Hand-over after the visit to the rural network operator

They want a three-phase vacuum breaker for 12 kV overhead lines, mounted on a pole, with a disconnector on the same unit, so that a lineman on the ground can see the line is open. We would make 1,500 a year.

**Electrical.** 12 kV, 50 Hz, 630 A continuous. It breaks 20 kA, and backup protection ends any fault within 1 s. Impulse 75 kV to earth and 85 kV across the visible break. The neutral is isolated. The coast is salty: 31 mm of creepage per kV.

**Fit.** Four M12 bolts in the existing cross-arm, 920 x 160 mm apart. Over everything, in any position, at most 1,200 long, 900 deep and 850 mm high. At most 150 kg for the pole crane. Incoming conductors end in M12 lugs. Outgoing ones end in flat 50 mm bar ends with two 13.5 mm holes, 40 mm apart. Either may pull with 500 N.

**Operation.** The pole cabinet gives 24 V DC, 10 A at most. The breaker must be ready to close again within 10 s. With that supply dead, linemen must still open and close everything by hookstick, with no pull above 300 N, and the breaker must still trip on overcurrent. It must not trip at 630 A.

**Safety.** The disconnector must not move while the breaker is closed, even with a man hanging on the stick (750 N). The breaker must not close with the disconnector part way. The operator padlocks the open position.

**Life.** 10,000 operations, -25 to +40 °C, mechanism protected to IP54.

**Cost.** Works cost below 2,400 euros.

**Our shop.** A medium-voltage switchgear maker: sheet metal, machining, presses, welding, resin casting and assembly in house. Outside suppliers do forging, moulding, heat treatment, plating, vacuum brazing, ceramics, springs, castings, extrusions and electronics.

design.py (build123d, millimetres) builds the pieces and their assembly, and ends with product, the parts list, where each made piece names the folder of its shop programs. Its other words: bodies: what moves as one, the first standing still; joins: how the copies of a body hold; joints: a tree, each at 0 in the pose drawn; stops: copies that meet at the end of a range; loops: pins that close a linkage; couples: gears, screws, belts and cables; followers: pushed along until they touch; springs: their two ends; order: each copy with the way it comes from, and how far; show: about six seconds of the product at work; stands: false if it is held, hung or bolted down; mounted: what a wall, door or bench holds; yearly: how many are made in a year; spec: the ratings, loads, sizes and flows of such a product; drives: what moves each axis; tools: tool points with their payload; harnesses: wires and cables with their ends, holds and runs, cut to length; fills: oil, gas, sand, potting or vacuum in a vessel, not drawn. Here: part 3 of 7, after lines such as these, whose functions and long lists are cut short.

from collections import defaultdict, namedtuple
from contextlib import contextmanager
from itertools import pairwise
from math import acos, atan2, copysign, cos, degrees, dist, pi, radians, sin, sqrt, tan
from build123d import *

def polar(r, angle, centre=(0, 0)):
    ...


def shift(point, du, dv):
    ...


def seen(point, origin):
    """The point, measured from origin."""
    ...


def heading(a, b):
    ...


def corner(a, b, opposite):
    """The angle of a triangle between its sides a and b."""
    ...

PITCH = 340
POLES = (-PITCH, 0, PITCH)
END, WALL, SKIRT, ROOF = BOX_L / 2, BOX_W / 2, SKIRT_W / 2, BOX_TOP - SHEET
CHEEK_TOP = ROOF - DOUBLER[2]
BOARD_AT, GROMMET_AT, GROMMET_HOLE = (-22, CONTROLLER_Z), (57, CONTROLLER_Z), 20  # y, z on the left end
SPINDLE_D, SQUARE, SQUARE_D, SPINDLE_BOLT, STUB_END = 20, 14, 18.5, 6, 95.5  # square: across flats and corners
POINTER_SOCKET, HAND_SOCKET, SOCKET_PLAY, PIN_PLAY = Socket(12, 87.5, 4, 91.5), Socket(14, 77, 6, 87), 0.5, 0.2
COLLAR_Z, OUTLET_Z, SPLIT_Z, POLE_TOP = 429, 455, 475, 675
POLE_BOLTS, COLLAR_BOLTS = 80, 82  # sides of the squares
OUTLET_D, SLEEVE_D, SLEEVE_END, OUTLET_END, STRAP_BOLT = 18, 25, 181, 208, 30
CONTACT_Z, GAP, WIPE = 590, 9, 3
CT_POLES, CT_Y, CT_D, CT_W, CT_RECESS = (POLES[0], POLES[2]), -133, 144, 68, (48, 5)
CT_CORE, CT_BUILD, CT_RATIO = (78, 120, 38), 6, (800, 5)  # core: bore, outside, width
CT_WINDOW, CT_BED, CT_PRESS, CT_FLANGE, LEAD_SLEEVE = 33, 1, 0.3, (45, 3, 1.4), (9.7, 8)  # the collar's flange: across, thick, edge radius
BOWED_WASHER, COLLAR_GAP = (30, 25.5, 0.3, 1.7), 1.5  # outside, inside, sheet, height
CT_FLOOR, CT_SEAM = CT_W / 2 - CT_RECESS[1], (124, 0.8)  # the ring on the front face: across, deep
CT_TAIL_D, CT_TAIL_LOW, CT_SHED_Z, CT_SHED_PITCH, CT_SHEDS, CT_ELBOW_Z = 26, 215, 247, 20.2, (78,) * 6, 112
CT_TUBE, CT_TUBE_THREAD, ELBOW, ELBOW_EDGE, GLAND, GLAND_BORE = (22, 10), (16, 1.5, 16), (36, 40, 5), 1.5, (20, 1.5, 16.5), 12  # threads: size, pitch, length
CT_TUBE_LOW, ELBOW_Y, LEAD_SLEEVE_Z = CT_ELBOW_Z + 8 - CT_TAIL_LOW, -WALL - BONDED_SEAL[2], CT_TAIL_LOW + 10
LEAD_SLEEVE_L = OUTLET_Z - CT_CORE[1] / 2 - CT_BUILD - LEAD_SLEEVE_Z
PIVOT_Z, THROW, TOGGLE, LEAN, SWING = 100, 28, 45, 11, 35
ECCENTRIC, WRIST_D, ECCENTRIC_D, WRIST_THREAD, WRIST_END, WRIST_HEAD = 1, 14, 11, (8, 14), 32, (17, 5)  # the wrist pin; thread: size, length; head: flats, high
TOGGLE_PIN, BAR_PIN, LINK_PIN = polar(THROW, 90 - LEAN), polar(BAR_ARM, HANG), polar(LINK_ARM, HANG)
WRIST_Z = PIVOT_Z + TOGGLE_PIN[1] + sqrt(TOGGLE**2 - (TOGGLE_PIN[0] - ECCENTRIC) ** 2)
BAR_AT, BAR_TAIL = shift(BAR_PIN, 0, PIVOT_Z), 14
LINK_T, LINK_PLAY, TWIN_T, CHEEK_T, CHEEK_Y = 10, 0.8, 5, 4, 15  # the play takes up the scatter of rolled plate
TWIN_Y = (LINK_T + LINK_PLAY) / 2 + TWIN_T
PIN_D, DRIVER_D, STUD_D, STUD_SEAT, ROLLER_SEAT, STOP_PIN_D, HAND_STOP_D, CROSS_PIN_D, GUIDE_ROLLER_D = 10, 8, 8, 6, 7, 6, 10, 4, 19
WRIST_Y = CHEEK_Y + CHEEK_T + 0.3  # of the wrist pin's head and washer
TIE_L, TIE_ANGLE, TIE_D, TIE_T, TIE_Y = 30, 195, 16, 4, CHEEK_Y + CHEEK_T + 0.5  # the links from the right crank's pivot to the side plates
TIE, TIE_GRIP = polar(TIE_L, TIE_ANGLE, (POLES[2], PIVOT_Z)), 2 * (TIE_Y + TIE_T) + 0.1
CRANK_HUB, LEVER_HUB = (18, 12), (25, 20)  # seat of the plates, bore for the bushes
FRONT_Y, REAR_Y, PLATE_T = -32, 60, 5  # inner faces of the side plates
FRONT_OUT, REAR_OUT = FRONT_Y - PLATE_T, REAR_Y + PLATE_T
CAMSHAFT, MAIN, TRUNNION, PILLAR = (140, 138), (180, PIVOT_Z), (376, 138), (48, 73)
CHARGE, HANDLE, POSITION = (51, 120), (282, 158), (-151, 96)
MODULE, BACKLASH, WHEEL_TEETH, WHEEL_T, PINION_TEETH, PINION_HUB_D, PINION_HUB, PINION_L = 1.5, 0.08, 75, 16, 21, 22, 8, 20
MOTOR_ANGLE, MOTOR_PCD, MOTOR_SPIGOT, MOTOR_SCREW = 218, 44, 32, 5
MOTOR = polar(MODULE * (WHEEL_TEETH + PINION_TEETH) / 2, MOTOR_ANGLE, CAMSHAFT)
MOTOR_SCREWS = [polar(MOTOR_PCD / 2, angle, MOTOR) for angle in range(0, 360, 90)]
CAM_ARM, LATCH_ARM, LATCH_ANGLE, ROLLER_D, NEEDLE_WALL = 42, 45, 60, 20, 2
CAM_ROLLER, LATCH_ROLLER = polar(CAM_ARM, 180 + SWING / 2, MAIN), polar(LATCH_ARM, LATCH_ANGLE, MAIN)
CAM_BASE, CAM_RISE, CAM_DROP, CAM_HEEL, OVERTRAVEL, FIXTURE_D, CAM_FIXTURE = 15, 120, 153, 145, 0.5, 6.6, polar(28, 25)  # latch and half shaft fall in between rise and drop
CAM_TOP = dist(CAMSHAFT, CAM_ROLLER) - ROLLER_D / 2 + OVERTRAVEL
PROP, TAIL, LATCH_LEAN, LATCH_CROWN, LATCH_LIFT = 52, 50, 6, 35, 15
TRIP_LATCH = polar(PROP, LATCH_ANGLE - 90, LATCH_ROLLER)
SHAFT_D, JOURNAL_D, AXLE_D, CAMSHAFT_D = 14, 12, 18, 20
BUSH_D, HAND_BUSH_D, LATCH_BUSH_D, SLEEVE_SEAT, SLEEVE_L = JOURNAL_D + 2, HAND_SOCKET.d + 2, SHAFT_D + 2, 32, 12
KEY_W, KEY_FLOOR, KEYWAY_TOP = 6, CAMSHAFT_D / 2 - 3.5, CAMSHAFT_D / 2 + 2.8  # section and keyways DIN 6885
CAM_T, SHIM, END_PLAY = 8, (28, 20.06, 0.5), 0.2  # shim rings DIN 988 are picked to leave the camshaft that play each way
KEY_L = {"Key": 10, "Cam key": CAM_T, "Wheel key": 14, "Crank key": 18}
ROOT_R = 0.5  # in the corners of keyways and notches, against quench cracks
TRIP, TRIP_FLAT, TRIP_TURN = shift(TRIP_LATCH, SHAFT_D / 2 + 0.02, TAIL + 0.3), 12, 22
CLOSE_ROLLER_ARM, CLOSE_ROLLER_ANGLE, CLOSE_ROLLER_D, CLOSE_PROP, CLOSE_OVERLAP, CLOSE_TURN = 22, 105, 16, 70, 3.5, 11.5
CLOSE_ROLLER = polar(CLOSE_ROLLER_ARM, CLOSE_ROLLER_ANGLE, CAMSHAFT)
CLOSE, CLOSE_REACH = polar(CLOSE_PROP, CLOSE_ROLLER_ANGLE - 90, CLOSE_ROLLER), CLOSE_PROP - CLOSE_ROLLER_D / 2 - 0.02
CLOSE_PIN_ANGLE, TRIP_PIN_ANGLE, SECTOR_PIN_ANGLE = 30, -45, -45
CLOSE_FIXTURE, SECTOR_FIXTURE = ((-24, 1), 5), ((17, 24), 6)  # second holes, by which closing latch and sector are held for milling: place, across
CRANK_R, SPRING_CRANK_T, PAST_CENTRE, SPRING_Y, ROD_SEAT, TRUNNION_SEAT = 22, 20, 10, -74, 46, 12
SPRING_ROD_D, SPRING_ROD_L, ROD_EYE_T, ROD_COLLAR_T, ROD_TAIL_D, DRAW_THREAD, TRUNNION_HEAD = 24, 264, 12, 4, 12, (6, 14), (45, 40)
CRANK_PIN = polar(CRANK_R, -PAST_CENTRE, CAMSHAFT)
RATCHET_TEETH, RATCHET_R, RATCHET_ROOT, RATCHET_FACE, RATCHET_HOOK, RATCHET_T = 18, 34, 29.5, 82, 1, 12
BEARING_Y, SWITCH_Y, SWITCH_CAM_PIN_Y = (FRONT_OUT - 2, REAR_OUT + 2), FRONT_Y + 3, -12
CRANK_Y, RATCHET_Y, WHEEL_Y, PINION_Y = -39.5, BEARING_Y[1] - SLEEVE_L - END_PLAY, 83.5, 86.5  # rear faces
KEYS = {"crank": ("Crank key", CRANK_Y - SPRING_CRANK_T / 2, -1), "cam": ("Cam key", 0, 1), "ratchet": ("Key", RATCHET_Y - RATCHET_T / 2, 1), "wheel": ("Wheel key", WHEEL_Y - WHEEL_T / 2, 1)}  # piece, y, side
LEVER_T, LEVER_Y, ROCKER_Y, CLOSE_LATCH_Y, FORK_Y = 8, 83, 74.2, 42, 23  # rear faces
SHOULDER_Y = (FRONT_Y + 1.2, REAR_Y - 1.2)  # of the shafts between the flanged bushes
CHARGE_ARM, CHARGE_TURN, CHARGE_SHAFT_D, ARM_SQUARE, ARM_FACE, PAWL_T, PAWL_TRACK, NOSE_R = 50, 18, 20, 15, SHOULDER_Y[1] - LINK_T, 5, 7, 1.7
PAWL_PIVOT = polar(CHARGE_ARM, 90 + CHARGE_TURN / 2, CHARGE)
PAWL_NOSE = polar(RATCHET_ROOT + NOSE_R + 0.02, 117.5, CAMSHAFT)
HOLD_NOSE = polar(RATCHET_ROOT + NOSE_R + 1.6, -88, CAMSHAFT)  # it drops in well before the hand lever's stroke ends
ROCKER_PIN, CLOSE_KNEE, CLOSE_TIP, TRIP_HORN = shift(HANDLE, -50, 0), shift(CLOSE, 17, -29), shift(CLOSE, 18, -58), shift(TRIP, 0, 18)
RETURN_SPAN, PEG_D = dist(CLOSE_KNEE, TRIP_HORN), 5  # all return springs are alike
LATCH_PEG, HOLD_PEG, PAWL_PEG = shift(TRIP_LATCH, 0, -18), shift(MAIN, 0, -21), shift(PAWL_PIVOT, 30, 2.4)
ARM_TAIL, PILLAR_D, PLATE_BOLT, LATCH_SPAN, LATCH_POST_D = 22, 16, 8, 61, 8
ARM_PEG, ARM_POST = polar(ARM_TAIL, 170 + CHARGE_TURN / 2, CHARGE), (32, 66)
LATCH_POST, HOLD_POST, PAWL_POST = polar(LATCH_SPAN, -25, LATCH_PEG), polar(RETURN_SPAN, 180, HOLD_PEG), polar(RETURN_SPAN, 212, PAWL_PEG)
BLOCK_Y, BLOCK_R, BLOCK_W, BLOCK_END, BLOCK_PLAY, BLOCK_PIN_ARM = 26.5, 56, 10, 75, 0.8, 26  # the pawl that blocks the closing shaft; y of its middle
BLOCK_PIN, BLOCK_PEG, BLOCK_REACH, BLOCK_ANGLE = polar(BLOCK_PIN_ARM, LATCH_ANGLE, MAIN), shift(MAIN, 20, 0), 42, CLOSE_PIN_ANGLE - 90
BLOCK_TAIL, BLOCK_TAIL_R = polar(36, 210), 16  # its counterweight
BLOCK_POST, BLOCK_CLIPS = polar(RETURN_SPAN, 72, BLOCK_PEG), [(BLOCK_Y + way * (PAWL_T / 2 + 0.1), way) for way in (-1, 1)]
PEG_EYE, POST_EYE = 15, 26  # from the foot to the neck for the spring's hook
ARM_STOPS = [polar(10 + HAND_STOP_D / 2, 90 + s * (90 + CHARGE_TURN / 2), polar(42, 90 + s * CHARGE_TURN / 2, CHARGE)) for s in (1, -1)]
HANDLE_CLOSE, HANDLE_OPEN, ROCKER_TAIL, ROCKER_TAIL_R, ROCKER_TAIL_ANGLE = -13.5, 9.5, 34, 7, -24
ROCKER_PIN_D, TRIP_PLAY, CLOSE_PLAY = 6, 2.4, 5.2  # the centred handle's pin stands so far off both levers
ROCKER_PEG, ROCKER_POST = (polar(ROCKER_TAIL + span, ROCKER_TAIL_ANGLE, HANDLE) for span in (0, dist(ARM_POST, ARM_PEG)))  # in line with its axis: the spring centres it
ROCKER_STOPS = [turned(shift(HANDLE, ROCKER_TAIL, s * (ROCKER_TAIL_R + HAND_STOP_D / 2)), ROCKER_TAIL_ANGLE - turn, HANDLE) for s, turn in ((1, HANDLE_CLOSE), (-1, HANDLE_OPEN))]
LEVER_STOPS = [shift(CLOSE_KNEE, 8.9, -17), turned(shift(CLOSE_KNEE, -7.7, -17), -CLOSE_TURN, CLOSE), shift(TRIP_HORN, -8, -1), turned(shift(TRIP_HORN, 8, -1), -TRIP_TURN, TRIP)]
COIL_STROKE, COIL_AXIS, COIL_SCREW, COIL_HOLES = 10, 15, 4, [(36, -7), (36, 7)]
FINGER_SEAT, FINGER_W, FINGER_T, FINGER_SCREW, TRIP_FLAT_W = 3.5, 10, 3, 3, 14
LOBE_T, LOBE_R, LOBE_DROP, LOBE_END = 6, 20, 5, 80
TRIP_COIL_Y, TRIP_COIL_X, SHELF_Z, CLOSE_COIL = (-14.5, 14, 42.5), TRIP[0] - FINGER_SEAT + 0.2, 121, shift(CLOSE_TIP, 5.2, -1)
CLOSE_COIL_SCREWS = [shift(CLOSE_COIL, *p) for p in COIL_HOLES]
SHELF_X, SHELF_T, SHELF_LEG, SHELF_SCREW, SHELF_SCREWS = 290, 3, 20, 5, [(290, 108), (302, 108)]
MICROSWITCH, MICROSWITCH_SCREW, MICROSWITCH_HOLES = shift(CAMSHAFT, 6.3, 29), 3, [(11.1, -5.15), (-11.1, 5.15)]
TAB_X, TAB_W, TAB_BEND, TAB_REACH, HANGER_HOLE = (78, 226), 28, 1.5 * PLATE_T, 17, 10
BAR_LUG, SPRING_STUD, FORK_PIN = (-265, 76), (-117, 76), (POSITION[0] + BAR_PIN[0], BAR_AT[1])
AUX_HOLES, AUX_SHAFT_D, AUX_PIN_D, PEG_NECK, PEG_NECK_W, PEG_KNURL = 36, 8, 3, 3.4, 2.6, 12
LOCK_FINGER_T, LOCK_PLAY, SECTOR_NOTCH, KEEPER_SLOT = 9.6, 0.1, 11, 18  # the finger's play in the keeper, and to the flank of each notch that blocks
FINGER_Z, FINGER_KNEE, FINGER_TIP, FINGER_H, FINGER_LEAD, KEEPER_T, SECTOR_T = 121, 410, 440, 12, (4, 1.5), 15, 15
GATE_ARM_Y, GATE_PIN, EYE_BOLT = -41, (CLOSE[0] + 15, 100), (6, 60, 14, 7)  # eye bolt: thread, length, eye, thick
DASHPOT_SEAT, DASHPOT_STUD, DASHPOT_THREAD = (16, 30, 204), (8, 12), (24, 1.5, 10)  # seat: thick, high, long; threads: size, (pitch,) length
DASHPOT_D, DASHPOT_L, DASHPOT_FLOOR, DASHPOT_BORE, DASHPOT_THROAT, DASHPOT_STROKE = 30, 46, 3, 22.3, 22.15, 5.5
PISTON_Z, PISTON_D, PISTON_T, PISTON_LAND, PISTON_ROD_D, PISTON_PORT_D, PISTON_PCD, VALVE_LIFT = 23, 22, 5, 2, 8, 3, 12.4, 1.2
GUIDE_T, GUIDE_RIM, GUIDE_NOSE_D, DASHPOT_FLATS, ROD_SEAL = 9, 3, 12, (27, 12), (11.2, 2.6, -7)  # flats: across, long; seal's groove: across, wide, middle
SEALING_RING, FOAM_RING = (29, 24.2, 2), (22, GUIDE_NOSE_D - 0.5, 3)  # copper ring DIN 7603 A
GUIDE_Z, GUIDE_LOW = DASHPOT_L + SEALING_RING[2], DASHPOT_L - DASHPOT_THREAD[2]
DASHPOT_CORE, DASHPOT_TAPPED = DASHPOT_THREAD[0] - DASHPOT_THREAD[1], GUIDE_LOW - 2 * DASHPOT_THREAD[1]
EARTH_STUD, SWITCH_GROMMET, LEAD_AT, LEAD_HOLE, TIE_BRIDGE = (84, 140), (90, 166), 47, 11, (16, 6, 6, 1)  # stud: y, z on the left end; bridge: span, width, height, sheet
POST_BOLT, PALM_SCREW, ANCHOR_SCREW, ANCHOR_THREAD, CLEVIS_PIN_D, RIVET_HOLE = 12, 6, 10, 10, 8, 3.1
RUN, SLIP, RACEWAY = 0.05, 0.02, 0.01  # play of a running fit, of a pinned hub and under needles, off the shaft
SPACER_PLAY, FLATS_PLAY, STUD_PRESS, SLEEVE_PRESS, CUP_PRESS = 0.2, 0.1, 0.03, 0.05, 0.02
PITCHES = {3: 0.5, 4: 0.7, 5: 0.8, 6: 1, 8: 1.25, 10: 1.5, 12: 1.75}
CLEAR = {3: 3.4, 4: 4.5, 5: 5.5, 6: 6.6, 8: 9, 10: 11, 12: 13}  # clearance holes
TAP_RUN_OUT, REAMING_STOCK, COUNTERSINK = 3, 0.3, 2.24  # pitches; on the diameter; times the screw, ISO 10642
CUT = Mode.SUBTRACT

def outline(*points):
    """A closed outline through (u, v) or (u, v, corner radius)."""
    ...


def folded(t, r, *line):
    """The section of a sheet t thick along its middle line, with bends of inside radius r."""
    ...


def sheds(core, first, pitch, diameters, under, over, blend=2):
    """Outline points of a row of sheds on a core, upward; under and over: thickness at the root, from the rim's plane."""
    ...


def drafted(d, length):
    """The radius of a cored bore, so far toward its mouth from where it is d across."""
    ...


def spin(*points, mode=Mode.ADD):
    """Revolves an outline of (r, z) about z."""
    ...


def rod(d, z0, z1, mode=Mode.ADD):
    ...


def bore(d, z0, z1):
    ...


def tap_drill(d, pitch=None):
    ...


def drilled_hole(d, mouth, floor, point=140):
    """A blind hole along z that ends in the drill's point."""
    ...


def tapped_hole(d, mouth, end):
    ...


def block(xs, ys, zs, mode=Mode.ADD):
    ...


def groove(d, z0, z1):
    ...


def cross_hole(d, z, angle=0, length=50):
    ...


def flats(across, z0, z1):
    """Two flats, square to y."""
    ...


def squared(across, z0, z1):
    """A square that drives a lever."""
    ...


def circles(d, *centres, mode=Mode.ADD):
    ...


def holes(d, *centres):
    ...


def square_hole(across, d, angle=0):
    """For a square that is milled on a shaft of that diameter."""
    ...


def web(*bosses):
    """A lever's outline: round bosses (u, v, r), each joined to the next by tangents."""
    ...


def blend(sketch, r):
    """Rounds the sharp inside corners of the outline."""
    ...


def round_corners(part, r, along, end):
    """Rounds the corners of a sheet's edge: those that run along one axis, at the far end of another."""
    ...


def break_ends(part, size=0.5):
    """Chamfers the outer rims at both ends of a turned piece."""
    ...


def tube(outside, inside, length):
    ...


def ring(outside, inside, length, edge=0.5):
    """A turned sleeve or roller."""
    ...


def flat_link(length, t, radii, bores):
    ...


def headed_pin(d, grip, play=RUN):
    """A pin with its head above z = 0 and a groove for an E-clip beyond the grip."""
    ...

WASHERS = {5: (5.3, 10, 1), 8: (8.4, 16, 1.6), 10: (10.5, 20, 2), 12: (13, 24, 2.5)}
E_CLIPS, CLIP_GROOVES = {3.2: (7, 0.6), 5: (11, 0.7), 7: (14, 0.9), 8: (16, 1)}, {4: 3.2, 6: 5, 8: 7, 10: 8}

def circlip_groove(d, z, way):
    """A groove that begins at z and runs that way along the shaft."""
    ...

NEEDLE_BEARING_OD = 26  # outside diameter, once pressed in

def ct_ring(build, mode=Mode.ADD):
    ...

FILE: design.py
def make_ct_body():
    r, z, low = CT_D / 2, CT_W / 2, CT_TAIL_LOW - OUTLET_Z
    seam, deep = CT_SEAM[0] / 2, CT_SEAM[1]
    upright = Plane((0, 0, 0), x_dir=(1, 0, 0), z_dir=(0, 1, 0))
    with BuildPart() as tail:
        spin((0, low), (CT_TAIL_D / 2, low, 1), *sheds(CT_TAIL_D, CT_SHED_Z - OUTLET_Z, CT_SHED_PITCH, CT_SHEDS, 1.4, 2.6, 1.5), (CT_TAIL_D / 2, -101), (20, -66), (0, -66))
    with BuildPart() as part:
        spin((CT_WINDOW / 2, -z), (r, -z, 5), (r, z - 8, 1), (r - 1.5, z - 7), (r - 1.5, z, 4), (CT_RECESS[0] / 2, z, 1), (CT_RECESS[0] / 2, CT_FLOOR, 2), (drafted(CT_WINDOW, z + CT_FLOOR), CT_FLOOR))
        spin((seam - deep, z), (seam, z - deep), (seam + deep, z), mode=CUT)
        add(upright * tail.part)
        ct_ring(CT_BUILD, CUT)
        with Locations(upright):
            bore(19, low, low + 20)
            bore(LEAD_SLEEVE[0], low, -CT_CORE[1] / 2)
    return part.part


def make_lead_sleeve():
    """Threaded over the winding's leads before the pour, and cast in with them"""
    return tube(*LEAD_SLEEVE, LEAD_SLEEVE_L)


def make_ct_bedding():
    """A silicone liner that fills the window and the crevice round the collar. Greased, it slips on and off the pole's sleeve with the transformer"""
    (d, t, edge), inner, rim, back = CT_FLANGE, (SLEEVE_D - CT_PRESS) / 2, (CT_RECESS[0] + CT_PRESS) / 2, -CT_W / 2
    bed, level = CT_FLOOR + CT_BED, CT_FLOOR + CT_BED + t / 2
    rear, front = (drafted(CT_WINDOW + CT_PRESS, z - back) for z in (back, CT_FLOOR))
    with BuildPart() as part:
        spin((inner, back, 1.5), (rear, back), (front, CT_FLOOR), (rim, CT_FLOOR, 2), (rim, level), (d / 2, level), (d / 2, bed, edge), (inner, bed))
    return part.part


def make_ct_tube():
    """From the end of the tail at z = 0 down into the elbow."""
    low, collar, inner, r = CT_TUBE_LOW, CT_TUBE[0] / 2, CT_TUBE[1] / 2, CT_TUBE_THREAD[0] / 2
    with BuildPart() as part:
        spin((inner, low), (r - 1, low), (r, low + 1), (r, -50), (collar, -50, 1), (collar, -32, 1), (9.5, -32), (9.5, 20), (inner, 20))
    return part.part


def make_ct_elbow():
    """Its face lies on its seal at z = 0. The tube enters from +y, and is screwed in with sealing compound."""
    out, (d, pitch, length) = ELBOW_Y - CT_Y, GLAND
    with BuildPart() as part:
        rod(d, -length, 0)  # gland M20
        chamfer(part.edges().sort_by(Axis.Z)[0], 1)
        groove(d - 2.3, -2 * pitch, 0)  # thread relief
        with BuildSketch():
            RectangleRounded(*ELBOW)
        extrude(amount=out + 17)
        chamfer(part.edges().group_by(Axis.Z)[-1], ELBOW_EDGE)
        drilled_hole(GLAND_BORE, -length, out + 7)
        with Locations(Plane((0, 0, out), z_dir=(0, 1, 0))):
            bore(CT_TUBE_THREAD[0], 6, ELBOW[1] / 2)
            bore(tap_drill(*CT_TUBE_THREAD[:2]), 2, 6)
    return part.part


def make_ct_collar():
    (d, t, edge), length = CT_FLANGE, SLEEVE_END + CT_Y - CT_FLOOR - CT_BED - COLLAR_GAP
    with BuildPart() as part:
        spin((SLEEVE_D / 2 + 0.2, 0), (d / 2, 0, edge), (d / 2, t, edge), (15, t, 2), (15, length), (SLEEVE_D / 2 + 0.2, length))
    return part.part


def make_bowed_washer():
    """Bonds the collar to the hinge clamp, so that no spark jumps between them."""
    outside, inside, t, high = BOWED_WASHER
    with BuildPart() as part:
        with BuildSketch(Plane.XZ):
            with BuildLine():
                under, over = [ThreePointArc((-outside / 2, z), (0, high - t + z), (outside / 2, z)) for z in (0, t)]
                Line(under @ 0, over @ 0)
                Line(under @ 1, over @ 1)
            make_face()
        extrude(amount=outside, both=True)
        rod(outside - 0.1, 0, high + t, Mode.INTERSECT)
        bore(inside, 0, high + t)
    return part.part


# ---------------------------------------------------------------- pole drive
def make_crank_cheek():
    """Origin on the crank's axis, on the inner face; the flange takes two of the pole's bolts."""
    top, wrist = CHEEK_TOP - PIVOT_Z, WRIST_Z - PIVOT_Z
    with BuildPart() as part:
        with BuildSketch():
            add(outline((-18, -16, 12), (18, -16, 12), (18, 58, 8), (52, top - 14, 4), (52, top - 10), (-52, top - 10), (-52, top - 14, 4), (-18, 58, 8)))
            holes(PIN_D, (0, 0))
            with Locations((0, wrist - (GAP + WIPE) / 2)):
                SlotCenterToCenter(GAP + WIPE + 2, GUIDE_ROLLER_D + 0.2, rotation=90, mode=CUT)
        extrude(amount=CHEEK_T)
        extrude(Plane.YZ * folded(CHEEK_T, 4, (top - 10, CHEEK_T / 2), (top - CHEEK_T / 2, CHEEK_T / 2), (top - CHEEK_T / 2, 39)), 52, both=True)
        round_corners(part, 4, Axis.Y, Axis.Z)
        with BuildSketch(Plane.XZ.offset(-top)):
            with Locations(*[(s * POLE_BOLTS / 2, POLE_BOLTS / 2 - CHEEK_Y) for s in (-1, 1)]):
                Circle(CLEAR[10] / 2)
        extrude(amount=CHEEK_T, mode=CUT)
    return part.part


def make_crank_plate():
    with BuildPart() as part:
        with BuildSketch():
            web((*TOGGLE_PIN, 10), (0, 0, 15), (*BAR_PIN, 10))
            holes(CRANK_HUB[0], (0, 0))
            holes(PIN_D, TOGGLE_PIN, LINK_PIN, BAR_PIN)
        extrude(amount=TWIN_T)
    return part.part


def twin_hub(seat, inside, half):
    """The collar in the middle spaces the two plates that are welded on."""
    with BuildPart() as part:
        rod(seat - 0.2, -half, half)
        break_ends(part)
        rod(seat + 2, TWIN_T - TWIN_Y, TWIN_Y - TWIN_T)
        bore(inside, -half, half)
    return part.part


def make_crank_hub():
    return twin_hub(*CRANK_HUB, CHEEK_Y - 0.2)


def make_toggle_link():
    return flat_link(TOGGLE, LINK_T, (9.5, 9.5), (PIN_D, ECCENTRIC_D))


def wrist_pin_blank():
    """z runs from the link's middle to the rear."""
    af, high = WRIST_HEAD
    with BuildPart() as part:
        rod(af + 2, -WRIST_Y - high, -WRIST_Y)
        rod(WRIST_D - RUN, -WRIST_Y, TWIN_Y - TWIN_T)
        rod(WRIST_THREAD[0] - SLIP, 0, WRIST_END)
        break_ends(part, 0.8)
    return part.part


def make_wrist_pin():
    """The toggle link rides on its eccentric. Turned by its head on the built breaker, it sets the wipe by 1 either way; its nut then clamps it to the fork's rear ear."""
    (af, high), gap = WRIST_HEAD, TWIN_Y - TWIN_T
    with BuildPart() as part:
        add(wrist_pin_blank())
        with BuildSketch():
            Circle(WRIST_D)
            holes(ECCENTRIC_D - RUN, (ECCENTRIC, 0))
        extrude(amount=gap, both=True, mode=CUT)
        with BuildSketch(Plane.XY.offset(-WRIST_Y)):
            Circle(af)
            RegularPolygon(af / 2, 6, major_radius=False, mode=CUT)
        extrude(amount=-high, mode=CUT)
    return part.part


def make_wrist_sleeve():
    """Carries the rear guide roller, and passes the nut's pull on to the fork."""
    return ring(WRIST_D - RUN, WRIST_THREAD[0], WRIST_Y - TWIN_Y, 0.3)


def make_main_link():
    return flat_link(POLES[2] - MAIN[0], LINK_T, (9.5, 9.5), (PIN_D, PIN_D))


def make_link_pin():
    return headed_pin(PIN_D, 2 * TWIN_Y + 0.1)


def make_cheek_pin():
    return headed_pin(PIN_D, 2 * (CHEEK_Y + CHEEK_T) + 0.1)


def make_roller_pin():
    return headed_pin(PIN_D, 2 * TWIN_Y + 0.1, RACEWAY)


def make_tie_pin():
    return headed_pin(PIN_D, TIE_GRIP)


def make_tie_link():
    """Leads the main link's force back to the side plates, past the roof."""
    return flat_link(TIE_L, TIE_T, (10, 12), (PIN_D, TIE_D))


def make_tie_axle():
    with BuildPart() as part:
        rod(PIN_D - SLIP, FRONT_OUT, REAR_OUT)
        rod(TIE_D - RUN, FRONT_Y + 0.1, REAR_Y - 0.1)
        break_ends(part)
    return part.part


def make_guide_roller():
    return ring(GUIDE_ROLLER_D, WRIST_D, WRIST_Y - TWIN_Y - 0.3)

def make_drive_bar(faced=True):
    """Origin on the middle crank's pin. The finger at the right end passes the interlock sector, into the keeper."""
    lug, knee, tip = seen(BAR_LUG, BAR_AT), seen((FINGER_KNEE, FINGER_Z), BAR_AT), seen((FINGER_TIP, FINGER_Z), BAR_AT)
    half, skim, (long, deep) = FINGER_H / 2, (LINK_T - LOCK_FINGER_T) / 2, FINGER_LEAD
    with BuildPart() as part:
        with BuildSketch() as sketch:
            add(outline((-PITCH - BAR_TAIL, -10, 2), (PITCH + 20, -10), (PITCH + 20, 10), (-PITCH - BAR_TAIL, 10, 2)))
            web((PITCH + 20, 0, 10), (*shift(knee, 0, 1), half - 1))
            add(outline(shift(knee, 0, -half), (*shift(tip, 0, -half), 1), (*shift(tip, 0, half), 1), shift(knee, 0, half)))
            web((lug[0] - 6, 0, 10), (*lug, 9))
            blend(sketch, 5)
            holes(PIN_D, *[(x, 0) for x in POLES])
            holes(DRIVER_D, seen(FORK_PIN, BAR_AT))
            holes(CLEVIS_PIN_D, lug)
        extrude(amount=LINK_T)
        for face, way in ((0, 1), (LINK_T, -1)) * faced:
            flank = [(knee[0], 0), (tip[0], 0), (tip[0], skim + deep), (tip[0] - long, skim), (knee[0], skim)]
            extrude(Plane.XZ.offset(-tip[1]) * outline(*[(x, face + way * z) for x, z in flank]), 2 * FINGER_H, both=True, mode=CUT)
    return part.part


# ---------------------------------------------------------------- oil dashpot: the contacts part at 1.2 m/s, and it brakes the last third of their stroke
def make_dashpot_seat():
    """A flat bar across the left end plate, which leads the blow into the side walls."""
    t, high, long = DASHPOT_SEAT
    with BuildPart() as part:
        block((-long / 2, long / 2), (-t / 2, high - t / 2), (0, t))
        bore(DASHPOT_STUD[0], 0, t)
    return part.part


def make_dashpot_cylinder():
    """The oil escapes round the piston; the bore narrows along the stroke, which keeps the force up as the speed falls."""
    stud, long = DASHPOT_STUD
    with BuildPart() as part:
        rod(DASHPOT_D, 0, DASHPOT_L)
        break_ends(part)
        spin((0, -long), (stud / 2 - 1, -long), (stud / 2, 1 - long), (stud / 2, 0), (0, 0))
        groove(stud - 2, -2 * PITCHES[stud], 0)  # thread relief
        spin((0, DASHPOT_FLOOR), (DASHPOT_THROAT / 2, DASHPOT_FLOOR, 0.4), (DASHPOT_THROAT / 2, PISTON_Z - DASHPOT_STROKE), (DASHPOT_BORE / 2, PISTON_Z),
             (DASHPOT_CORE / 2, GUIDE_LOW - 2 * FOAM_RING[2]), (DASHPOT_CORE / 2, DASHPOT_L), (0, DASHPOT_L), mode=CUT)
        bore(DASHPOT_THREAD[0], DASHPOT_TAPPED, DASHPOT_L)
        flats(DASHPOT_FLATS[0], 0, DASHPOT_FLATS[1])
    return part.part


def make_dashpot_piston():
    """The pressure face lies on z = 0. A loose washer shuts the ports on the way in, and opens them for the return."""
    clip, seat = -WASHERS[PISTON_ROD_D][2] - VALVE_LIFT, CLIP_GROOVES[PISTON_ROD_D]
    with BuildPart() as part:
        rod(PISTON_ROD_D - RUN, clip - 3, GUIDE_Z + GUIDE_T + DASHPOT_STROKE - PISTON_Z)
        break_ends(part, 0.8)
        rod(PISTON_D - 2, 0, PISTON_T)
        rod(PISTON_D, 0, PISTON_LAND)  # short, so that cold oil brakes little more than warm
        groove(seat, clip - E_CLIPS[seat][1] - 0.05, clip)
        with PolarLocations(PISTON_PCD / 2, 4, 22.5):
            bore(PISTON_PORT_D, 0, PISTON_T)
    return part.part


def make_dashpot_guide():
    """Its flange lies on z = 0, and is the drive bar's stop; its nose is the piston's."""
    (d, pitch, _), (seal, wide, middle) = DASHPOT_THREAD, ROD_SEAL
    low, nose = GUIDE_LOW - GUIDE_Z, PISTON_Z + PISTON_T - GUIDE_Z
    with BuildPart() as part:
        spin((0, low), (d / 2 - 1, low), (d / 2, low + 1), (d / 2, 0), (0, 0))
        groove(d - 2.3, -2 * pitch, 0)  # thread relief
        rod(DASHPOT_D, 0, GUIDE_T)
        rod(GUIDE_NOSE_D, nose, low)
        break_ends(part)
        bore(PISTON_ROD_D, nose, GUIDE_T)
        bore(seal, middle - wide / 2, middle + wide / 2)  # O-ring 8 x 2
        flats(DASHPOT_FLATS[0], GUIDE_RIM, GUIDE_T)
    return part.part


def make_foam_ring():
    """Nitrile sponge: its closed cells give way to the oil that the rod displaces."""
    return tube(*FOAM_RING)


# ---------------------------------------------------------------- spring mechanism
def side_plate(rear):
    """Origin on the camshaft's axis. Two tabs hang it from the roof: the left one outward, the right one inward."""
    top, roof = ROOF - 2 * PLATE_T - 1, ROOF - CAMSHAFT[1]
    root = roof - PLATE_T - TAB_BEND - 1
    edge = [(18, 58, 8), (316, 58, 8), (332, 112, 8), (398, 112, 8), (398, 162, 8), (256, top), (62, top), (18, 164, 8)]

    def bored(d, *centres):
        holes(d, *[seen(p, CAMSHAFT) for p in centres])

    with BuildPart() as part:
        with BuildSketch():
            add(outline(*[(*seen(p, CAMSHAFT), *p[2:]) for p in edge]))
            with Locations(*[(x - CAMSHAFT[0], root) for x in TAB_X]):
                Rectangle(TAB_W + 2 * PLATE_T, TAB_BEND, align=(Align.CENTER, Align.MIN), mode=CUT)  # bend relief
            bored(SLEEVE_SEAT, CAMSHAFT)
            bored(AXLE_D, TRUNNION)
            bored(BUSH_D, CLOSE, TRIP, MAIN, HANDLE if rear else CHARGE)
            bored(PIN_D, TRIP_LATCH, TIE)
            bored(CLEAR[PLATE_BOLT], PILLAR)
            bored(CLEAR[SHELF_SCREW], *SHELF_SCREWS)
            if rear:
                bored(MOTOR_SPIGOT, MOTOR)
                bored(HAND_BUSH_D, CHARGE)
                bored(HAND_STOP_D, *ARM_STOPS, *ROCKER_STOPS)
                bored(STOP_PIN_D, *LEVER_STOPS)
                bored(PEG_D, HOLD_POST, PAWL_POST, ARM_POST, BLOCK_POST, ROCKER_POST)
            else:
                bored(56.5, MOTOR)
                bored(LATCH_POST_D, LATCH_POST)
                bored(GROMMET_HOLE, SWITCH_GROMMET)
                bored(MICROSWITCH_SCREW, *[shift(MICROSWITCH, *p) for p in MICROSWITCH_HOLES])
        extrude(amount=PLATE_T)
        for d, points, face, way in ((MOTOR_SCREW, MOTOR_SCREWS, 0, -1), (COIL_SCREW, CLOSE_COIL_SCREWS, PLATE_T, 1)) * rear:
            with Locations(*[Plane((*seen(p, CAMSHAFT), face), z_dir=(0, 0, way)) for p in points]):
                CounterSinkHole(CLEAR[d] / 2, COUNTERSINK * d / 2, PLATE_T, 90)
        for x, way in zip(TAB_X, (-1, 1) if rear else (1, -1)):
            mid = PLATE_T / 2
            tab = folded(PLATE_T, TAB_BEND, (root, mid), (roof - mid, mid), (roof - mid, mid + way * (mid + TAB_REACH + 11)))
            extrude(Plane.YZ.offset(x - CAMSHAFT[0]) * tab, TAB_W / 2, both=True)
            with Locations(Plane((x - CAMSHAFT[0], roof, mid + way * (mid + TAB_REACH)), z_dir=(0, -1, 0))):
                bore(HANGER_HOLE, 0, PLATE_T)
    return part.part


def make_front_plate():
    return side_plate(False)


def make_rear_plate():
    return side_plate(True)


def make_bearing_sleeve():
    """Pressed into a side plate from inside, and only then bored to size; z runs inward."""
    with BuildPart() as part:
        rod(SLEEVE_SEAT + SLEEVE_PRESS, 0, PLATE_T + 2)
        rod(36, PLATE_T + 2, SLEEVE_L)
        break_ends(part)
        bore(NEEDLE_BEARING_OD - CUP_PRESS, 0, SLEEVE_L)  # N6, for the drawn cup
    return part.part


def make_pillar():
    with BuildPart() as part:
        rod(PILLAR_D, FRONT_Y, REAR_Y)
        break_ends(part)
        tapped_hole(PLATE_BOLT, FRONT_Y, FRONT_Y + 14)
        tapped_hole(PLATE_BOLT, REAR_Y, REAR_Y - 14)
    return part.part


def make_main_axle():
    with BuildPart() as part:
        rod(AXLE_D - RUN, FRONT_Y, REAR_Y)
        rod(BUSH_D - RUN, FRONT_OUT + 0.5, FRONT_Y)
        rod(BUSH_D + 0.05, REAR_Y, REAR_OUT - 0.5)
        break_ends(part)
        tapped_hole(PLATE_BOLT, FRONT_OUT, FRONT_OUT + 17)
        for z, way in ((-CHEEK_Y, -1), (CHEEK_Y, 1), *BLOCK_CLIPS, (RATCHET_Y - PAWL_T - 0.6, -1), (RATCHET_Y - 0.4, 1)):
            circlip_groove(AXLE_D, z, way)
    return part.part


def make_latch_axle():
    with BuildPart() as part:
        rod(PIN_D - RUN, FRONT_OUT + 0.5, FRONT_Y)
        rod(AXLE_D, FRONT_Y, -LINK_T / 2 - 0.1)
        rod(SHAFT_D - RUN, FRONT_Y, REAR_Y)
        rod(PIN_D + 0.04, REAR_Y, REAR_OUT - 0.5)
        break_ends(part)
    return part.part


def make_latch_spacer():
    return ring(AXLE_D, SHAFT_D + SPACER_PLAY, REAR_Y - LINK_T / 2 - 0.1)


def make_lever_plate():
    cam, latch = seen(CAM_ROLLER, MAIN), seen(LATCH_ROLLER, MAIN)
    with BuildPart() as part:
        with BuildSketch() as sketch:
            web((*cam, 10), (0, 0, 19), (*latch, 10))
            web((0, 0, 19), (*LINK_PIN, 10))
            blend(sketch, 5)
            holes(LEVER_HUB[0], (0, 0))
            holes(PIN_D, cam, latch, LINK_PIN)
            holes(STOP_PIN_D, seen(BLOCK_PIN, MAIN))
        extrude(amount=TWIN_T)
    return part.part


def make_lever_hub():
    return twin_hub(*LEVER_HUB, CHEEK_Y - 0.1)


def make_lever_roller():
    return ring(ROLLER_D, PIN_D + 2 * NEEDLE_WALL, LINK_T)


def make_key(piece):
    """Square-ended, so that its whole length bears in the hub."""
    with BuildPart() as part:
        with BuildSketch(Plane.YZ):
            RectangleRounded(KEY_W, KEY_W, ROOT_R, align=(Align.CENTER, Align.MIN))
        extrude(amount=KEY_L[piece] / 2, both=True)
    return part.part


def make_camshaft():
    with BuildPart() as part:
        rod(CAMSHAFT_D, CRANK_Y - SPRING_CRANK_T - 3.5, WHEEL_Y + 3.5)
        rod(POINTER_SOCKET.d - RUN, WHEEL_Y, STUB_END)
        fillet(part.edges().filter_by(GeomType.CIRCLE).group_by(Axis.Z)[1].sort_by(SortBy.RADIUS)[0], 1)
        break_ends(part, 0.8)
        circlip_groove(CAMSHAFT_D, CRANK_Y - SPRING_CRANK_T, -1)
        circlip_groove(CAMSHAFT_D, WHEEL_Y, 1)
        for piece, y, side in KEYS.values():
            with BuildPart(mode=CUT) as keyway:
                with BuildSketch(Plane.YZ.offset(side * KEY_FLOOR)):
                    with Locations((0, y)):
                        SlotCenterToCenter(KEY_L[piece], KEY_W, rotation=90)
                extrude(amount=side * KEY_W)
                fillet(keyway.edges().group_by(Axis((0, 0, 0), (side, 0, 0)))[0], ROOT_R)
        cross_hole(CROSS_PIN_D, SWITCH_CAM_PIN_Y)
        cross_hole(POINTER_SOCKET.pin, POINTER_SOCKET.pin_y)
    return part.part


def keyed_bore():
    """For a key 6 x 6, toward +x."""
    Circle(CAMSHAFT_D / 2, mode=CUT)
    RectangleRounded(KEYWAY_TOP, KEY_W, ROOT_R, align=(Align.MIN, Align.CENTER), mode=CUT)


def roller_reach(turn):
    """How far the roller's middle lies from the camshaft after it has turned so far; the lift eases off toward the top."""
    return CAM_BASE + ROLLER_D / 2 + (CAM_TOP - CAM_BASE) * (1 - cos(pi * turn / CAM_RISE)) / 2


def lever_swing(turn):
    """The main lever's angle from closed, as its roller rides just clear of the cam."""
    closed, lifted = (corner(dist(MAIN, CAMSHAFT), CAM_ARM, r) for r in (dist(CAMSHAFT, CAM_ROLLER), roller_reach(turn) + 0.1))
    return closed - lifted


def cam_point(turn):
    """Where the roller touches the cam."""
    r, rate = roller_reach(turn), (CAM_TOP - CAM_BASE) * pi * sin(pi * turn / CAM_RISE) / 2 / radians(CAM_RISE)
    return polar(-ROLLER_D / 2, turn - 90 - degrees(atan2(rate, r)), polar(r, turn - 90))


def make_closing_cam():
    """Narrower than its roller, so that it passes between the main lever's plates wherever the shaft floats."""
    flank = [cam_point(turn) for turn in range(0, CAM_RISE + 1, 10)]
    nose, heel = polar(CAM_TOP, CAM_DROP - 90), polar(CAM_BASE, CAM_HEEL - 90)
    with BuildPart() as part:
        with BuildSketch() as sketch:
            with BuildLine():
                Spline(*flank, tangents=(polar(1, 0), polar(1, CAM_RISE)))
                RadiusArc(flank[-1], nose, -CAM_TOP)
                Line(nose, heel)
                ThreePointArc(heel, (-CAM_BASE, 0), flank[0])
            make_face()
            for point, r in ((nose, 2), (heel, 4.5)):
                fillet(sketch.vertices().sort_by_distance((*point, 0))[0], r)
            keyed_bore()
            holes(FIXTURE_D, CAM_FIXTURE)  # times the cam on its milling fixture
        extrude(amount=CAM_T)
    return part.part


def make_ratchet_wheel():
    step = 360 / RATCHET_TEETH
    teeth = [(*polar(r, RATCHET_FACE + k * step + hook), edge) for k in range(RATCHET_TEETH) for r, hook, edge in ((RATCHET_R, RATCHET_HOOK, 0.3), (RATCHET_ROOT, 0, 1.6))]
    with BuildPart() as part:
        with BuildSketch():
            add(outline(*teeth))
            keyed_bore()
            holes(ROLLER_SEAT, seen(CLOSE_ROLLER, CAMSHAFT))
        extrude(amount=RATCHET_T)
        with BuildSketch(Plane.XY.offset(RATCHET_T)) as gap:  # two teeth are missing in the drive pawl's track: it idles once the spring is charged
            Polygon((0, 0), polar(45, RATCHET_FACE), polar(45, RATCHET_FACE + 2 * (step + RATCHET_HOOK)), align=None)
            Circle(RATCHET_ROOT, mode=CUT)
            fillet(gap.vertices().sort_by_distance((0, 0, 0))[:2], 1.6)
        extrude(amount=-PAWL_TRACK, mode=CUT)
    return part.part


def make_closing_roller():
    return ring(CLOSE_ROLLER_D, STUD_D + 2 * NEEDLE_WALL, LEVER_T)


def shoulder_stud(grip, play, seat, depth):
    """Pressed into a hole below z = 0; what turns on it lies between there and the head."""
    with BuildPart() as part:
        rod(seat + STUD_PRESS, -depth, 0)
        rod(STUD_D - play, 0, grip)
        rod(12, grip, grip + 2)
        break_ends(part)
    return part.part


def make_roller_stud():
    return shoulder_stud(LEVER_T + 0.2, RACEWAY, ROLLER_SEAT, RATCHET_T - 1)


def make_pawl_stud():
    return shoulder_stud(PAWL_T + 0.2, RUN, STUD_SEAT, LINK_T - 1)


def make_cam_spacer():
    return ring(26, CAMSHAFT_D + SPACER_PLAY, RATCHET_Y - RATCHET_T - CAM_T / 2 - SHIM[2])


def make_switch_cam():
    """Spaces the closing cam from the front bearing. Its snail starts the motor as the spring runs down, and lets the switch go 5 degrees past dead centre."""
    length, ramp, crest = -CAM_T / 2 - BEARING_Y[0] - SLEEVE_L - END_PLAY, LOBE_R - LOBE_DROP / 2, polar(LOBE_R, LOBE_END)
    heel = (crest[0], sqrt(ramp**2 - crest[0] ** 2) - LOBE_DROP / 2)
    with BuildPart() as part:
        rod(26, 0, length)
        with BuildSketch(Plane.XY.offset(length)) as snail:
            with BuildLine():
                ThreePointArc((0, -LOBE_R), (LOBE_R, 0), crest)
                Line(crest, heel)
                ThreePointArc(heel, (-ramp, -LOBE_DROP / 2), (0, -LOBE_R))
            make_face()
            for point, r in ((crest, 0.5), (heel, 3.1)):
                fillet(snail.vertices().sort_by_distance((*point, 0))[0], r)
        extrude(amount=-LOBE_T)
        bore(CAMSHAFT_D, 0, length)
        cross_hole(CROSS_PIN_D, -CAM_T / 2 - SWITCH_CAM_PIN_Y)
    return part.part


def make_spring_crank():
    """The keyway lies across the bore from the pin."""
    pin = seen(CAMSHAFT, CRANK_PIN)
    with BuildPart() as part:
        with BuildSketch():
            web((0, 0, 18), (*pin, 12))
            keyed_bore()
            holes(JOURNAL_D, pin)
        extrude(amount=SPRING_CRANK_T)
    return part.part


def make_crank_pin():
    eye, half = CRANK_Y - SPRING_Y, ROD_EYE_T / 2 + 0.1
    with BuildPart() as part:
        rod(JOURNAL_D - SLIP, 0, eye + half + 3)
        rod(18, SPRING_CRANK_T, eye - half)
        break_ends(part)
        circlip_groove(JOURNAL_D, eye + half, 1)
    return part.part


def make_spring_rod():
    """The eye on the crank pin lies at z = 0. For fitting and removal, a draw bolt in the tail's thread pulls the trunnion down on the spring and cages it."""
    r, collar, tail = SPRING_ROD_D / 2, ROD_SEAT - ROD_COLLAR_T, ROD_TAIL_D / 2 - RUN
    with BuildPart() as part:
        spin((0, -r), (r, -r, 8), (r, collar), (19, collar), (19, ROD_SEAT), (r, ROD_SEAT), (r, 180), (tail, 186), (tail, SPRING_ROD_L, 1), (0, SPRING_ROD_L))
        tapped_hole(DRAW_THREAD[0], SPRING_ROD_L, SPRING_ROD_L - DRAW_THREAD[1])
        flats(ROD_EYE_T, -r, collar)
        cross_hole(BUSH_D, 0, 90)
    return part.part


def make_trunnion():
    """Turns in both side plates; the spring sits on the flat toward +x."""
    head = (SPRING_Y - TRUNNION_HEAD[1] / 2, SPRING_Y + TRUNNION_HEAD[1] / 2)
    with BuildPart() as part:
        rod(TRUNNION_HEAD[0], *head)
        rod(26, head[1], FRONT_OUT - 0.2)
        rod(AXLE_D - RUN, FRONT_OUT - 0.2, REAR_OUT + 4)
        break_ends(part, 1)
        circlip_groove(AXLE_D, REAR_OUT + 0.2, 1)
        block((TRUNNION_SEAT, 25), (-25, 25), head, CUT)
        cross_hole(ROD_TAIL_D, SPRING_Y)
    return part.part


def spur_teeth(count):
    """Involute teeth of 20 degrees, the first on +x."""
    pitch = MODULE * count / 2
    base, tip, root = pitch * cos(radians(20)), pitch + MODULE, pitch - 1.25 * MODULE

    def half(r):
        roll = acos(min(base / r, 1))
        return degrees((pi * MODULE / 2 - BACKLASH) / (2 * pitch) + tan(radians(20)) - radians(20) - tan(roll) + roll)

    with BuildSketch() as tooth:
        with BuildLine():
            lower, upper = [ThreePointArc(*[polar(r, s * half(r)) for r in (max(base, root - 0.1), pitch, tip)]) for s in (-1, 1)]
            Line(lower @ 1, upper @ 1)
            Polyline(lower @ 0, polar(root - 1, -half(root)), polar(root - 1, half(root)), upper @ 0)
        make_face()
    with BuildSketch() as sketch:
        Circle(root)
        with PolarLocations(0, count):
            add(tooth.sketch)
    return sketch.sketch


def make_gear_wheel():
    with BuildPart() as part:
        with BuildSketch():
            add(spur_teeth(WHEEL_TEETH))
            keyed_bore()
        extrude(amount=WHEEL_T)
    return part.part


def make_pinion():
    with BuildPart() as part:
        rod(PINION_HUB_D, 0, PINION_HUB)
        extrude(Plane.XY.offset(PINION_HUB) * spur_teeth(PINION_TEETH), PINION_L - PINION_HUB)
        bore(JOURNAL_D, 0, PINION_L)
        cross_hole(CROSS_PIN_D, PINION_HUB / 2, 0, 26)
    return part.part


def make_trip_latch():
    """Props the main lever's roller on a face that leans, so that it slips as soon as the half shaft frees its tail. The tail's head then keeps the half shaft turned.

    The face is crowned: the roller keeps its arm about the axle all the way to the corner.
    """
    r, along = ROLLER_D / 2 + 0.02, LATCH_ANGLE - 90

    def prop(t, n):
        return polar(n, LATCH_ANGLE, polar(t - PROP, along))

    lip = r + 0.8  # the lip lets the tail fall clear of the half shaft
    pivot = seen(MAIN, TRIP_LATCH)
    with BuildPart() as part:
        with BuildSketch() as sketch:
            add(outline(prop(0, -9), prop(PROP, -9), prop(PROP, 11), prop(0, 11)))
            circles(2 * LATCH_CROWN, prop(*polar(r + LATCH_CROWN, LATCH_LEAN)), mode=Mode.INTERSECT)
            add(outline(prop(-2, lip), prop(PROP, lip), prop(PROP, 11), (*prop(-2, 18), 3)))
            holes(2 * (LATCH_ARM + r + 0.2), polar(dist(MAIN, TRIP_LATCH), heading((0, 0), pivot) + LATCH_LIFT))  # the roller runs along here while the breaker is open
            with BuildSketch(mode=Mode.PRIVATE) as tail:
                add(outline((13, 0), (13, 13, 9), (0, 13, 3.5), (0, TAIL + 1), (-14, TAIL + 1), (-14, TAIL - 6, 1), (-7, TAIL - 12, 5), (-12, 0)))
                Circle(TAIL, mode=Mode.INTERSECT)
            add(tail.sketch)
            web((0, 0, 13), (*seen(LATCH_PEG, TRIP_LATCH), 6))
            blend(sketch, 3.5)
            holes(LATCH_BUSH_D, (0, 0))
            holes(PEG_D, seen(LATCH_PEG, TRIP_LATCH))
        extrude(amount=LINK_T)
    return part.part


def plate_shaft(end, start=FRONT_OUT - 1):
    """A shaft whose shoulders lie between the bushes of both side plates."""
    rod(SHAFT_D - SLIP, *SHOULDER_Y)
    rod(JOURNAL_D - RUN, start, end)


def notch(floor, z, wide, angle):
    """A flat across a shaft, so far from its axis, that looks toward that angle."""
    with BuildPart(mode=Mode.PRIVATE) as room:
        extrude(Plane.XZ * outline((floor, -wide / 2, ROOT_R), (SHAFT_D, -wide / 2), (SHAFT_D, wide / 2), (floor, wide / 2, ROOT_R)), SHAFT_D, both=True)
    with Locations(Pos(Z=z) * Rot(Z=angle)):
        add(room.part, mode=CUT)


def make_half_shaft():
    with BuildPart() as part:
        with Locations(Rot(Z=150)):
            plate_shaft(LEVER_Y + 1)
        break_ends(part)
        notch(0, 0, TRIP_FLAT_W, 90 - TRIP_FLAT)
        for y in TRIP_COIL_Y:
            notch(FINGER_SEAT, y, FINGER_W, 180)
            cross_hole(FINGER_SCREW, y)
        cross_hole(CROSS_PIN_D, LEVER_Y - LEVER_T / 2, -TRIP_PIN_ANGLE)
    return part.part


def make_trip_finger():
    side = FINGER_W / 2 - 0.4
    with BuildPart() as part:
        extrude(outline((-side, -33, 1.5), (side, -33, 1.5), (side, 6, 1.5), (-side, 6, 1.5)), FINGER_T)
        with Locations((0, 0, FINGER_T)):
            CounterSinkHole(CLEAR[FINGER_SCREW] / 2, COUNTERSINK * FINGER_SCREW / 2, FINGER_T, 90)
    return part.part


def make_closing_shaft():
    with BuildPart() as part:
        plate_shaft(LEVER_Y + 1, GATE_ARM_Y - LEVER_T - 1)
        break_ends(part)
        cross_hole(CROSS_PIN_D, CLOSE_LATCH_Y - LEVER_T / 2, -CLOSE_ROLLER_ANGLE)
        for y in (GATE_ARM_Y - LEVER_T / 2, BLOCK_Y, LEVER_Y - LEVER_T / 2):
            cross_hole(CROSS_PIN_D, y, -CLOSE_PIN_ANGLE)
    return part.part


def make_charging_shaft():
    with BuildPart() as part:
        rod(JOURNAL_D - RUN, FRONT_OUT - 1, SHOULDER_Y[0])
        rod(CHARGE_SHAFT_D, *SHOULDER_Y)
        rod(HAND_SOCKET.d - RUN, SHOULDER_Y[1], STUB_END)
        break_ends(part)
        squared(ARM_SQUARE, ARM_FACE, SHOULDER_Y[1])
        cross_hole(HAND_SOCKET.pin, HAND_SOCKET.pin_y)
    return part.part


def make_handle_shaft():
    clip = SHOULDER_Y[1]
    with BuildPart() as part:
        rod(JOURNAL_D - RUN, clip - 3, ROCKER_Y)
        rod(SQUARE_D, ROCKER_Y - LEVER_T, ROCKER_Y + 2)
        rod(HAND_SOCKET.d - RUN, ROCKER_Y + 2, STUB_END)
        break_ends(part)
        squared(SQUARE, ROCKER_Y - LEVER_T, ROCKER_Y)
        groove(8, clip - E_CLIPS[8][1] - 0.05, clip)
        cross_hole(HAND_SOCKET.pin, HAND_SOCKET.pin_y)
    return part.part


def make_closing_latch():
    """The prop points to -x. Its end is round about the shaft, so it lifts without pushing the roller back against the spring."""
    with BuildPart() as part:
        with BuildSketch() as sketch:
            Polygon((0, -7), (0, 9), (-CLOSE_REACH - 1, 6), (-CLOSE_REACH - 1, -CLOSE_OVERLAP), align=None)
            Circle(CLOSE_REACH, mode=Mode.INTERSECT)
            Circle(12)
            blend(sketch, 4)
            holes(SHAFT_D, (0, 0))
            holes(CLOSE_FIXTURE[1], CLOSE_FIXTURE[0])
        extrude(amount=LEVER_T)
        cross_hole(CROSS_PIN_D, LEVER_T / 2, 90)
    return part.part


def make_closing_lever():
    knee = seen(CLOSE_KNEE, CLOSE)
    finger = ROCKER_PIN[1] - ROCKER_PIN_D / 2 - CLOSE_PLAY - 4 - CLOSE[1]
    with BuildPart() as part:
        with BuildSketch() as sketch:
            web((0, 0, 11), (*knee, 5.6), (*seen(CLOSE_TIP, CLOSE), 5))
            web((*knee, 5.6), (knee[0] + 21, finger, 4))
            blend(sketch, 2)
            holes(JOURNAL_D, (0, 0))
            holes(PEG_D, knee)
        extrude(amount=LEVER_T)
        cross_hole(CROSS_PIN_D, LEVER_T / 2, CLOSE_PIN_ANGLE, 26)
    return part.part


def make_trip_lever():
    under, horn = ROCKER_PIN[1] + ROCKER_PIN_D / 2 + TRIP_PLAY - TRIP[1], seen(TRIP_HORN, TRIP)
    with BuildPart() as part:
        with BuildSketch() as sketch:
            Circle(11)
            add(outline((0, under), (0, 7), (-28, 7, 3), (-28, under, 1)))
            web((0, 0, 5), (*horn, 5))
            blend(sketch, 2)
            holes(JOURNAL_D, (0, 0))
            holes(PEG_D, horn)
        extrude(amount=LEVER_T)
        cross_hole(CROSS_PIN_D, LEVER_T / 2, TRIP_PIN_ANGLE, 25)
    return part.part

def make_rocker():
    pin = seen(ROCKER_PIN, HANDLE)
    with BuildPart() as part:
        with BuildSketch() as sketch:
            web((0, 0, 10), (-26, -14.5, 4.5), (*pin, 6))
            web((0, 0, ROCKER_TAIL_R), (*polar(ROCKER_TAIL + 2, ROCKER_TAIL_ANGLE), ROCKER_TAIL_R))
            Circle(14)
            blend(sketch, 3)
            square_hole(SQUARE, SQUARE_D)
            holes(ROCKER_PIN_D, pin)
            holes(PEG_D, seen(ROCKER_PEG, HANDLE))
        extrude(amount=LEVER_T)
    return part.part


def make_charging_arm():
    with BuildPart() as part:
        with BuildSketch() as sketch:
            Circle(13)
            web((*polar(ARM_TAIL, 80), 6), (0, 0, 10), (CHARGE_ARM, 0, 10))
            blend(sketch, 3)
            square_hole(ARM_SQUARE, CHARGE_SHAFT_D, -CHARGE_TURN / 2)
            holes(STUD_SEAT, (CHARGE_ARM, 0))
            holes(PEG_D, polar(ARM_TAIL, 80))
        extrude(amount=LINK_T)
    return part.part


def make_drive_pawl():
    nose = seen(PAWL_NOSE, PAWL_PIVOT)
    with BuildPart() as part:
        with BuildSketch() as sketch:
            web((0, 0, 8), (*shift(nose, -13, 10), 4.5), (*nose, NOSE_R))
            blend(sketch, 5)
            holes(STUD_D, (0, 0))
            holes(PEG_D, seen(PAWL_PEG, PAWL_PIVOT))
        extrude(amount=PAWL_T)
    return part.part


def make_holding_pawl():
    nose, peg = seen(HOLD_NOSE, MAIN), seen(HOLD_PEG, MAIN)
    with BuildPart() as part:
        with BuildSketch() as sketch:
            web((*peg, 6), (0, 0, 14), (*shift(nose, 13, -9), 4.5), (*nose, NOSE_R))
            blend(sketch, 5)
            holes(AXLE_D, (0, 0))
            holes(PEG_D, peg)
        extrude(amount=PAWL_T)
    return part.part


def make_blocking_pawl():
    """Follows a pin of the main lever. Its head lies under the blocking finger until the breaker is open; the tail counters the head's weight."""
    hub, r, peg = 14, BLOCK_W / 2, seen(BLOCK_PEG, MAIN)
    way = LATCH_ANGLE + degrees(acos((hub + STOP_PIN_D / 2 + 0.02) / BLOCK_PIN_ARM) - acos((hub - r) / BLOCK_R))
    with BuildPart() as part:
        with BuildSketch() as sketch:
            Polygon((0, 0), polar(2 * BLOCK_R, way), polar(2 * BLOCK_R, BLOCK_END), align=None)
            Circle(BLOCK_R - BLOCK_W, mode=CUT)
            web((*peg, 6), (0, 0, hub), (*polar(BLOCK_R, way), r))
            web((0, 0, hub), (*BLOCK_TAIL, BLOCK_TAIL_R))
            Circle(BLOCK_R, mode=Mode.INTERSECT)
            fillet(sketch.vertices().filter_by(lambda v: dist((0, 0), (v.X, v.Y)) > BLOCK_R - 1), 1)
            blend(sketch, 4)
            holes(AXLE_D, (0, 0))
            holes(PEG_D, peg)
        extrude(amount=PAWL_T)
    return part.part


def make_blocking_finger():
    """Keeps the closing shaft from turning while the breaker is closed. Its end is round about the shaft, so it slips back past the pawl's head."""
    with BuildPart() as part:
        with BuildSketch() as sketch:
            web((0, 0, 7), (*polar(BLOCK_REACH, BLOCK_ANGLE), 6.5))
            Circle(BLOCK_REACH, mode=Mode.INTERSECT)
            Circle(12)
            blend(sketch, 4)
            holes(2 * (BLOCK_R + BLOCK_PLAY), seen(MAIN, CLOSE))
            holes(SHAFT_D, (0, 0))
        extrude(amount=LEVER_T)
        cross_hole(CROSS_PIN_D, LEVER_T / 2, CLOSE_PIN_ANGLE)
    return part.part


def spring_anchor(eye_z, d=PEG_D):
    """The foot at z = 0 is knurled and pressed in; the spring's hook lies in the neck near the top."""
    with BuildPart() as part:
        rod(d + 0.06, 0, PEG_KNURL)
        rod(d, 0, eye_z + 3)
        break_ends(part, 0.4)
        groove(PEG_NECK, eye_z - PEG_NECK_W / 2, eye_z + PEG_NECK_W / 2)
    return part.part


def make_spring_peg():
    return spring_anchor(PEG_EYE)


def make_spring_post():
    return spring_anchor(POST_EYE)
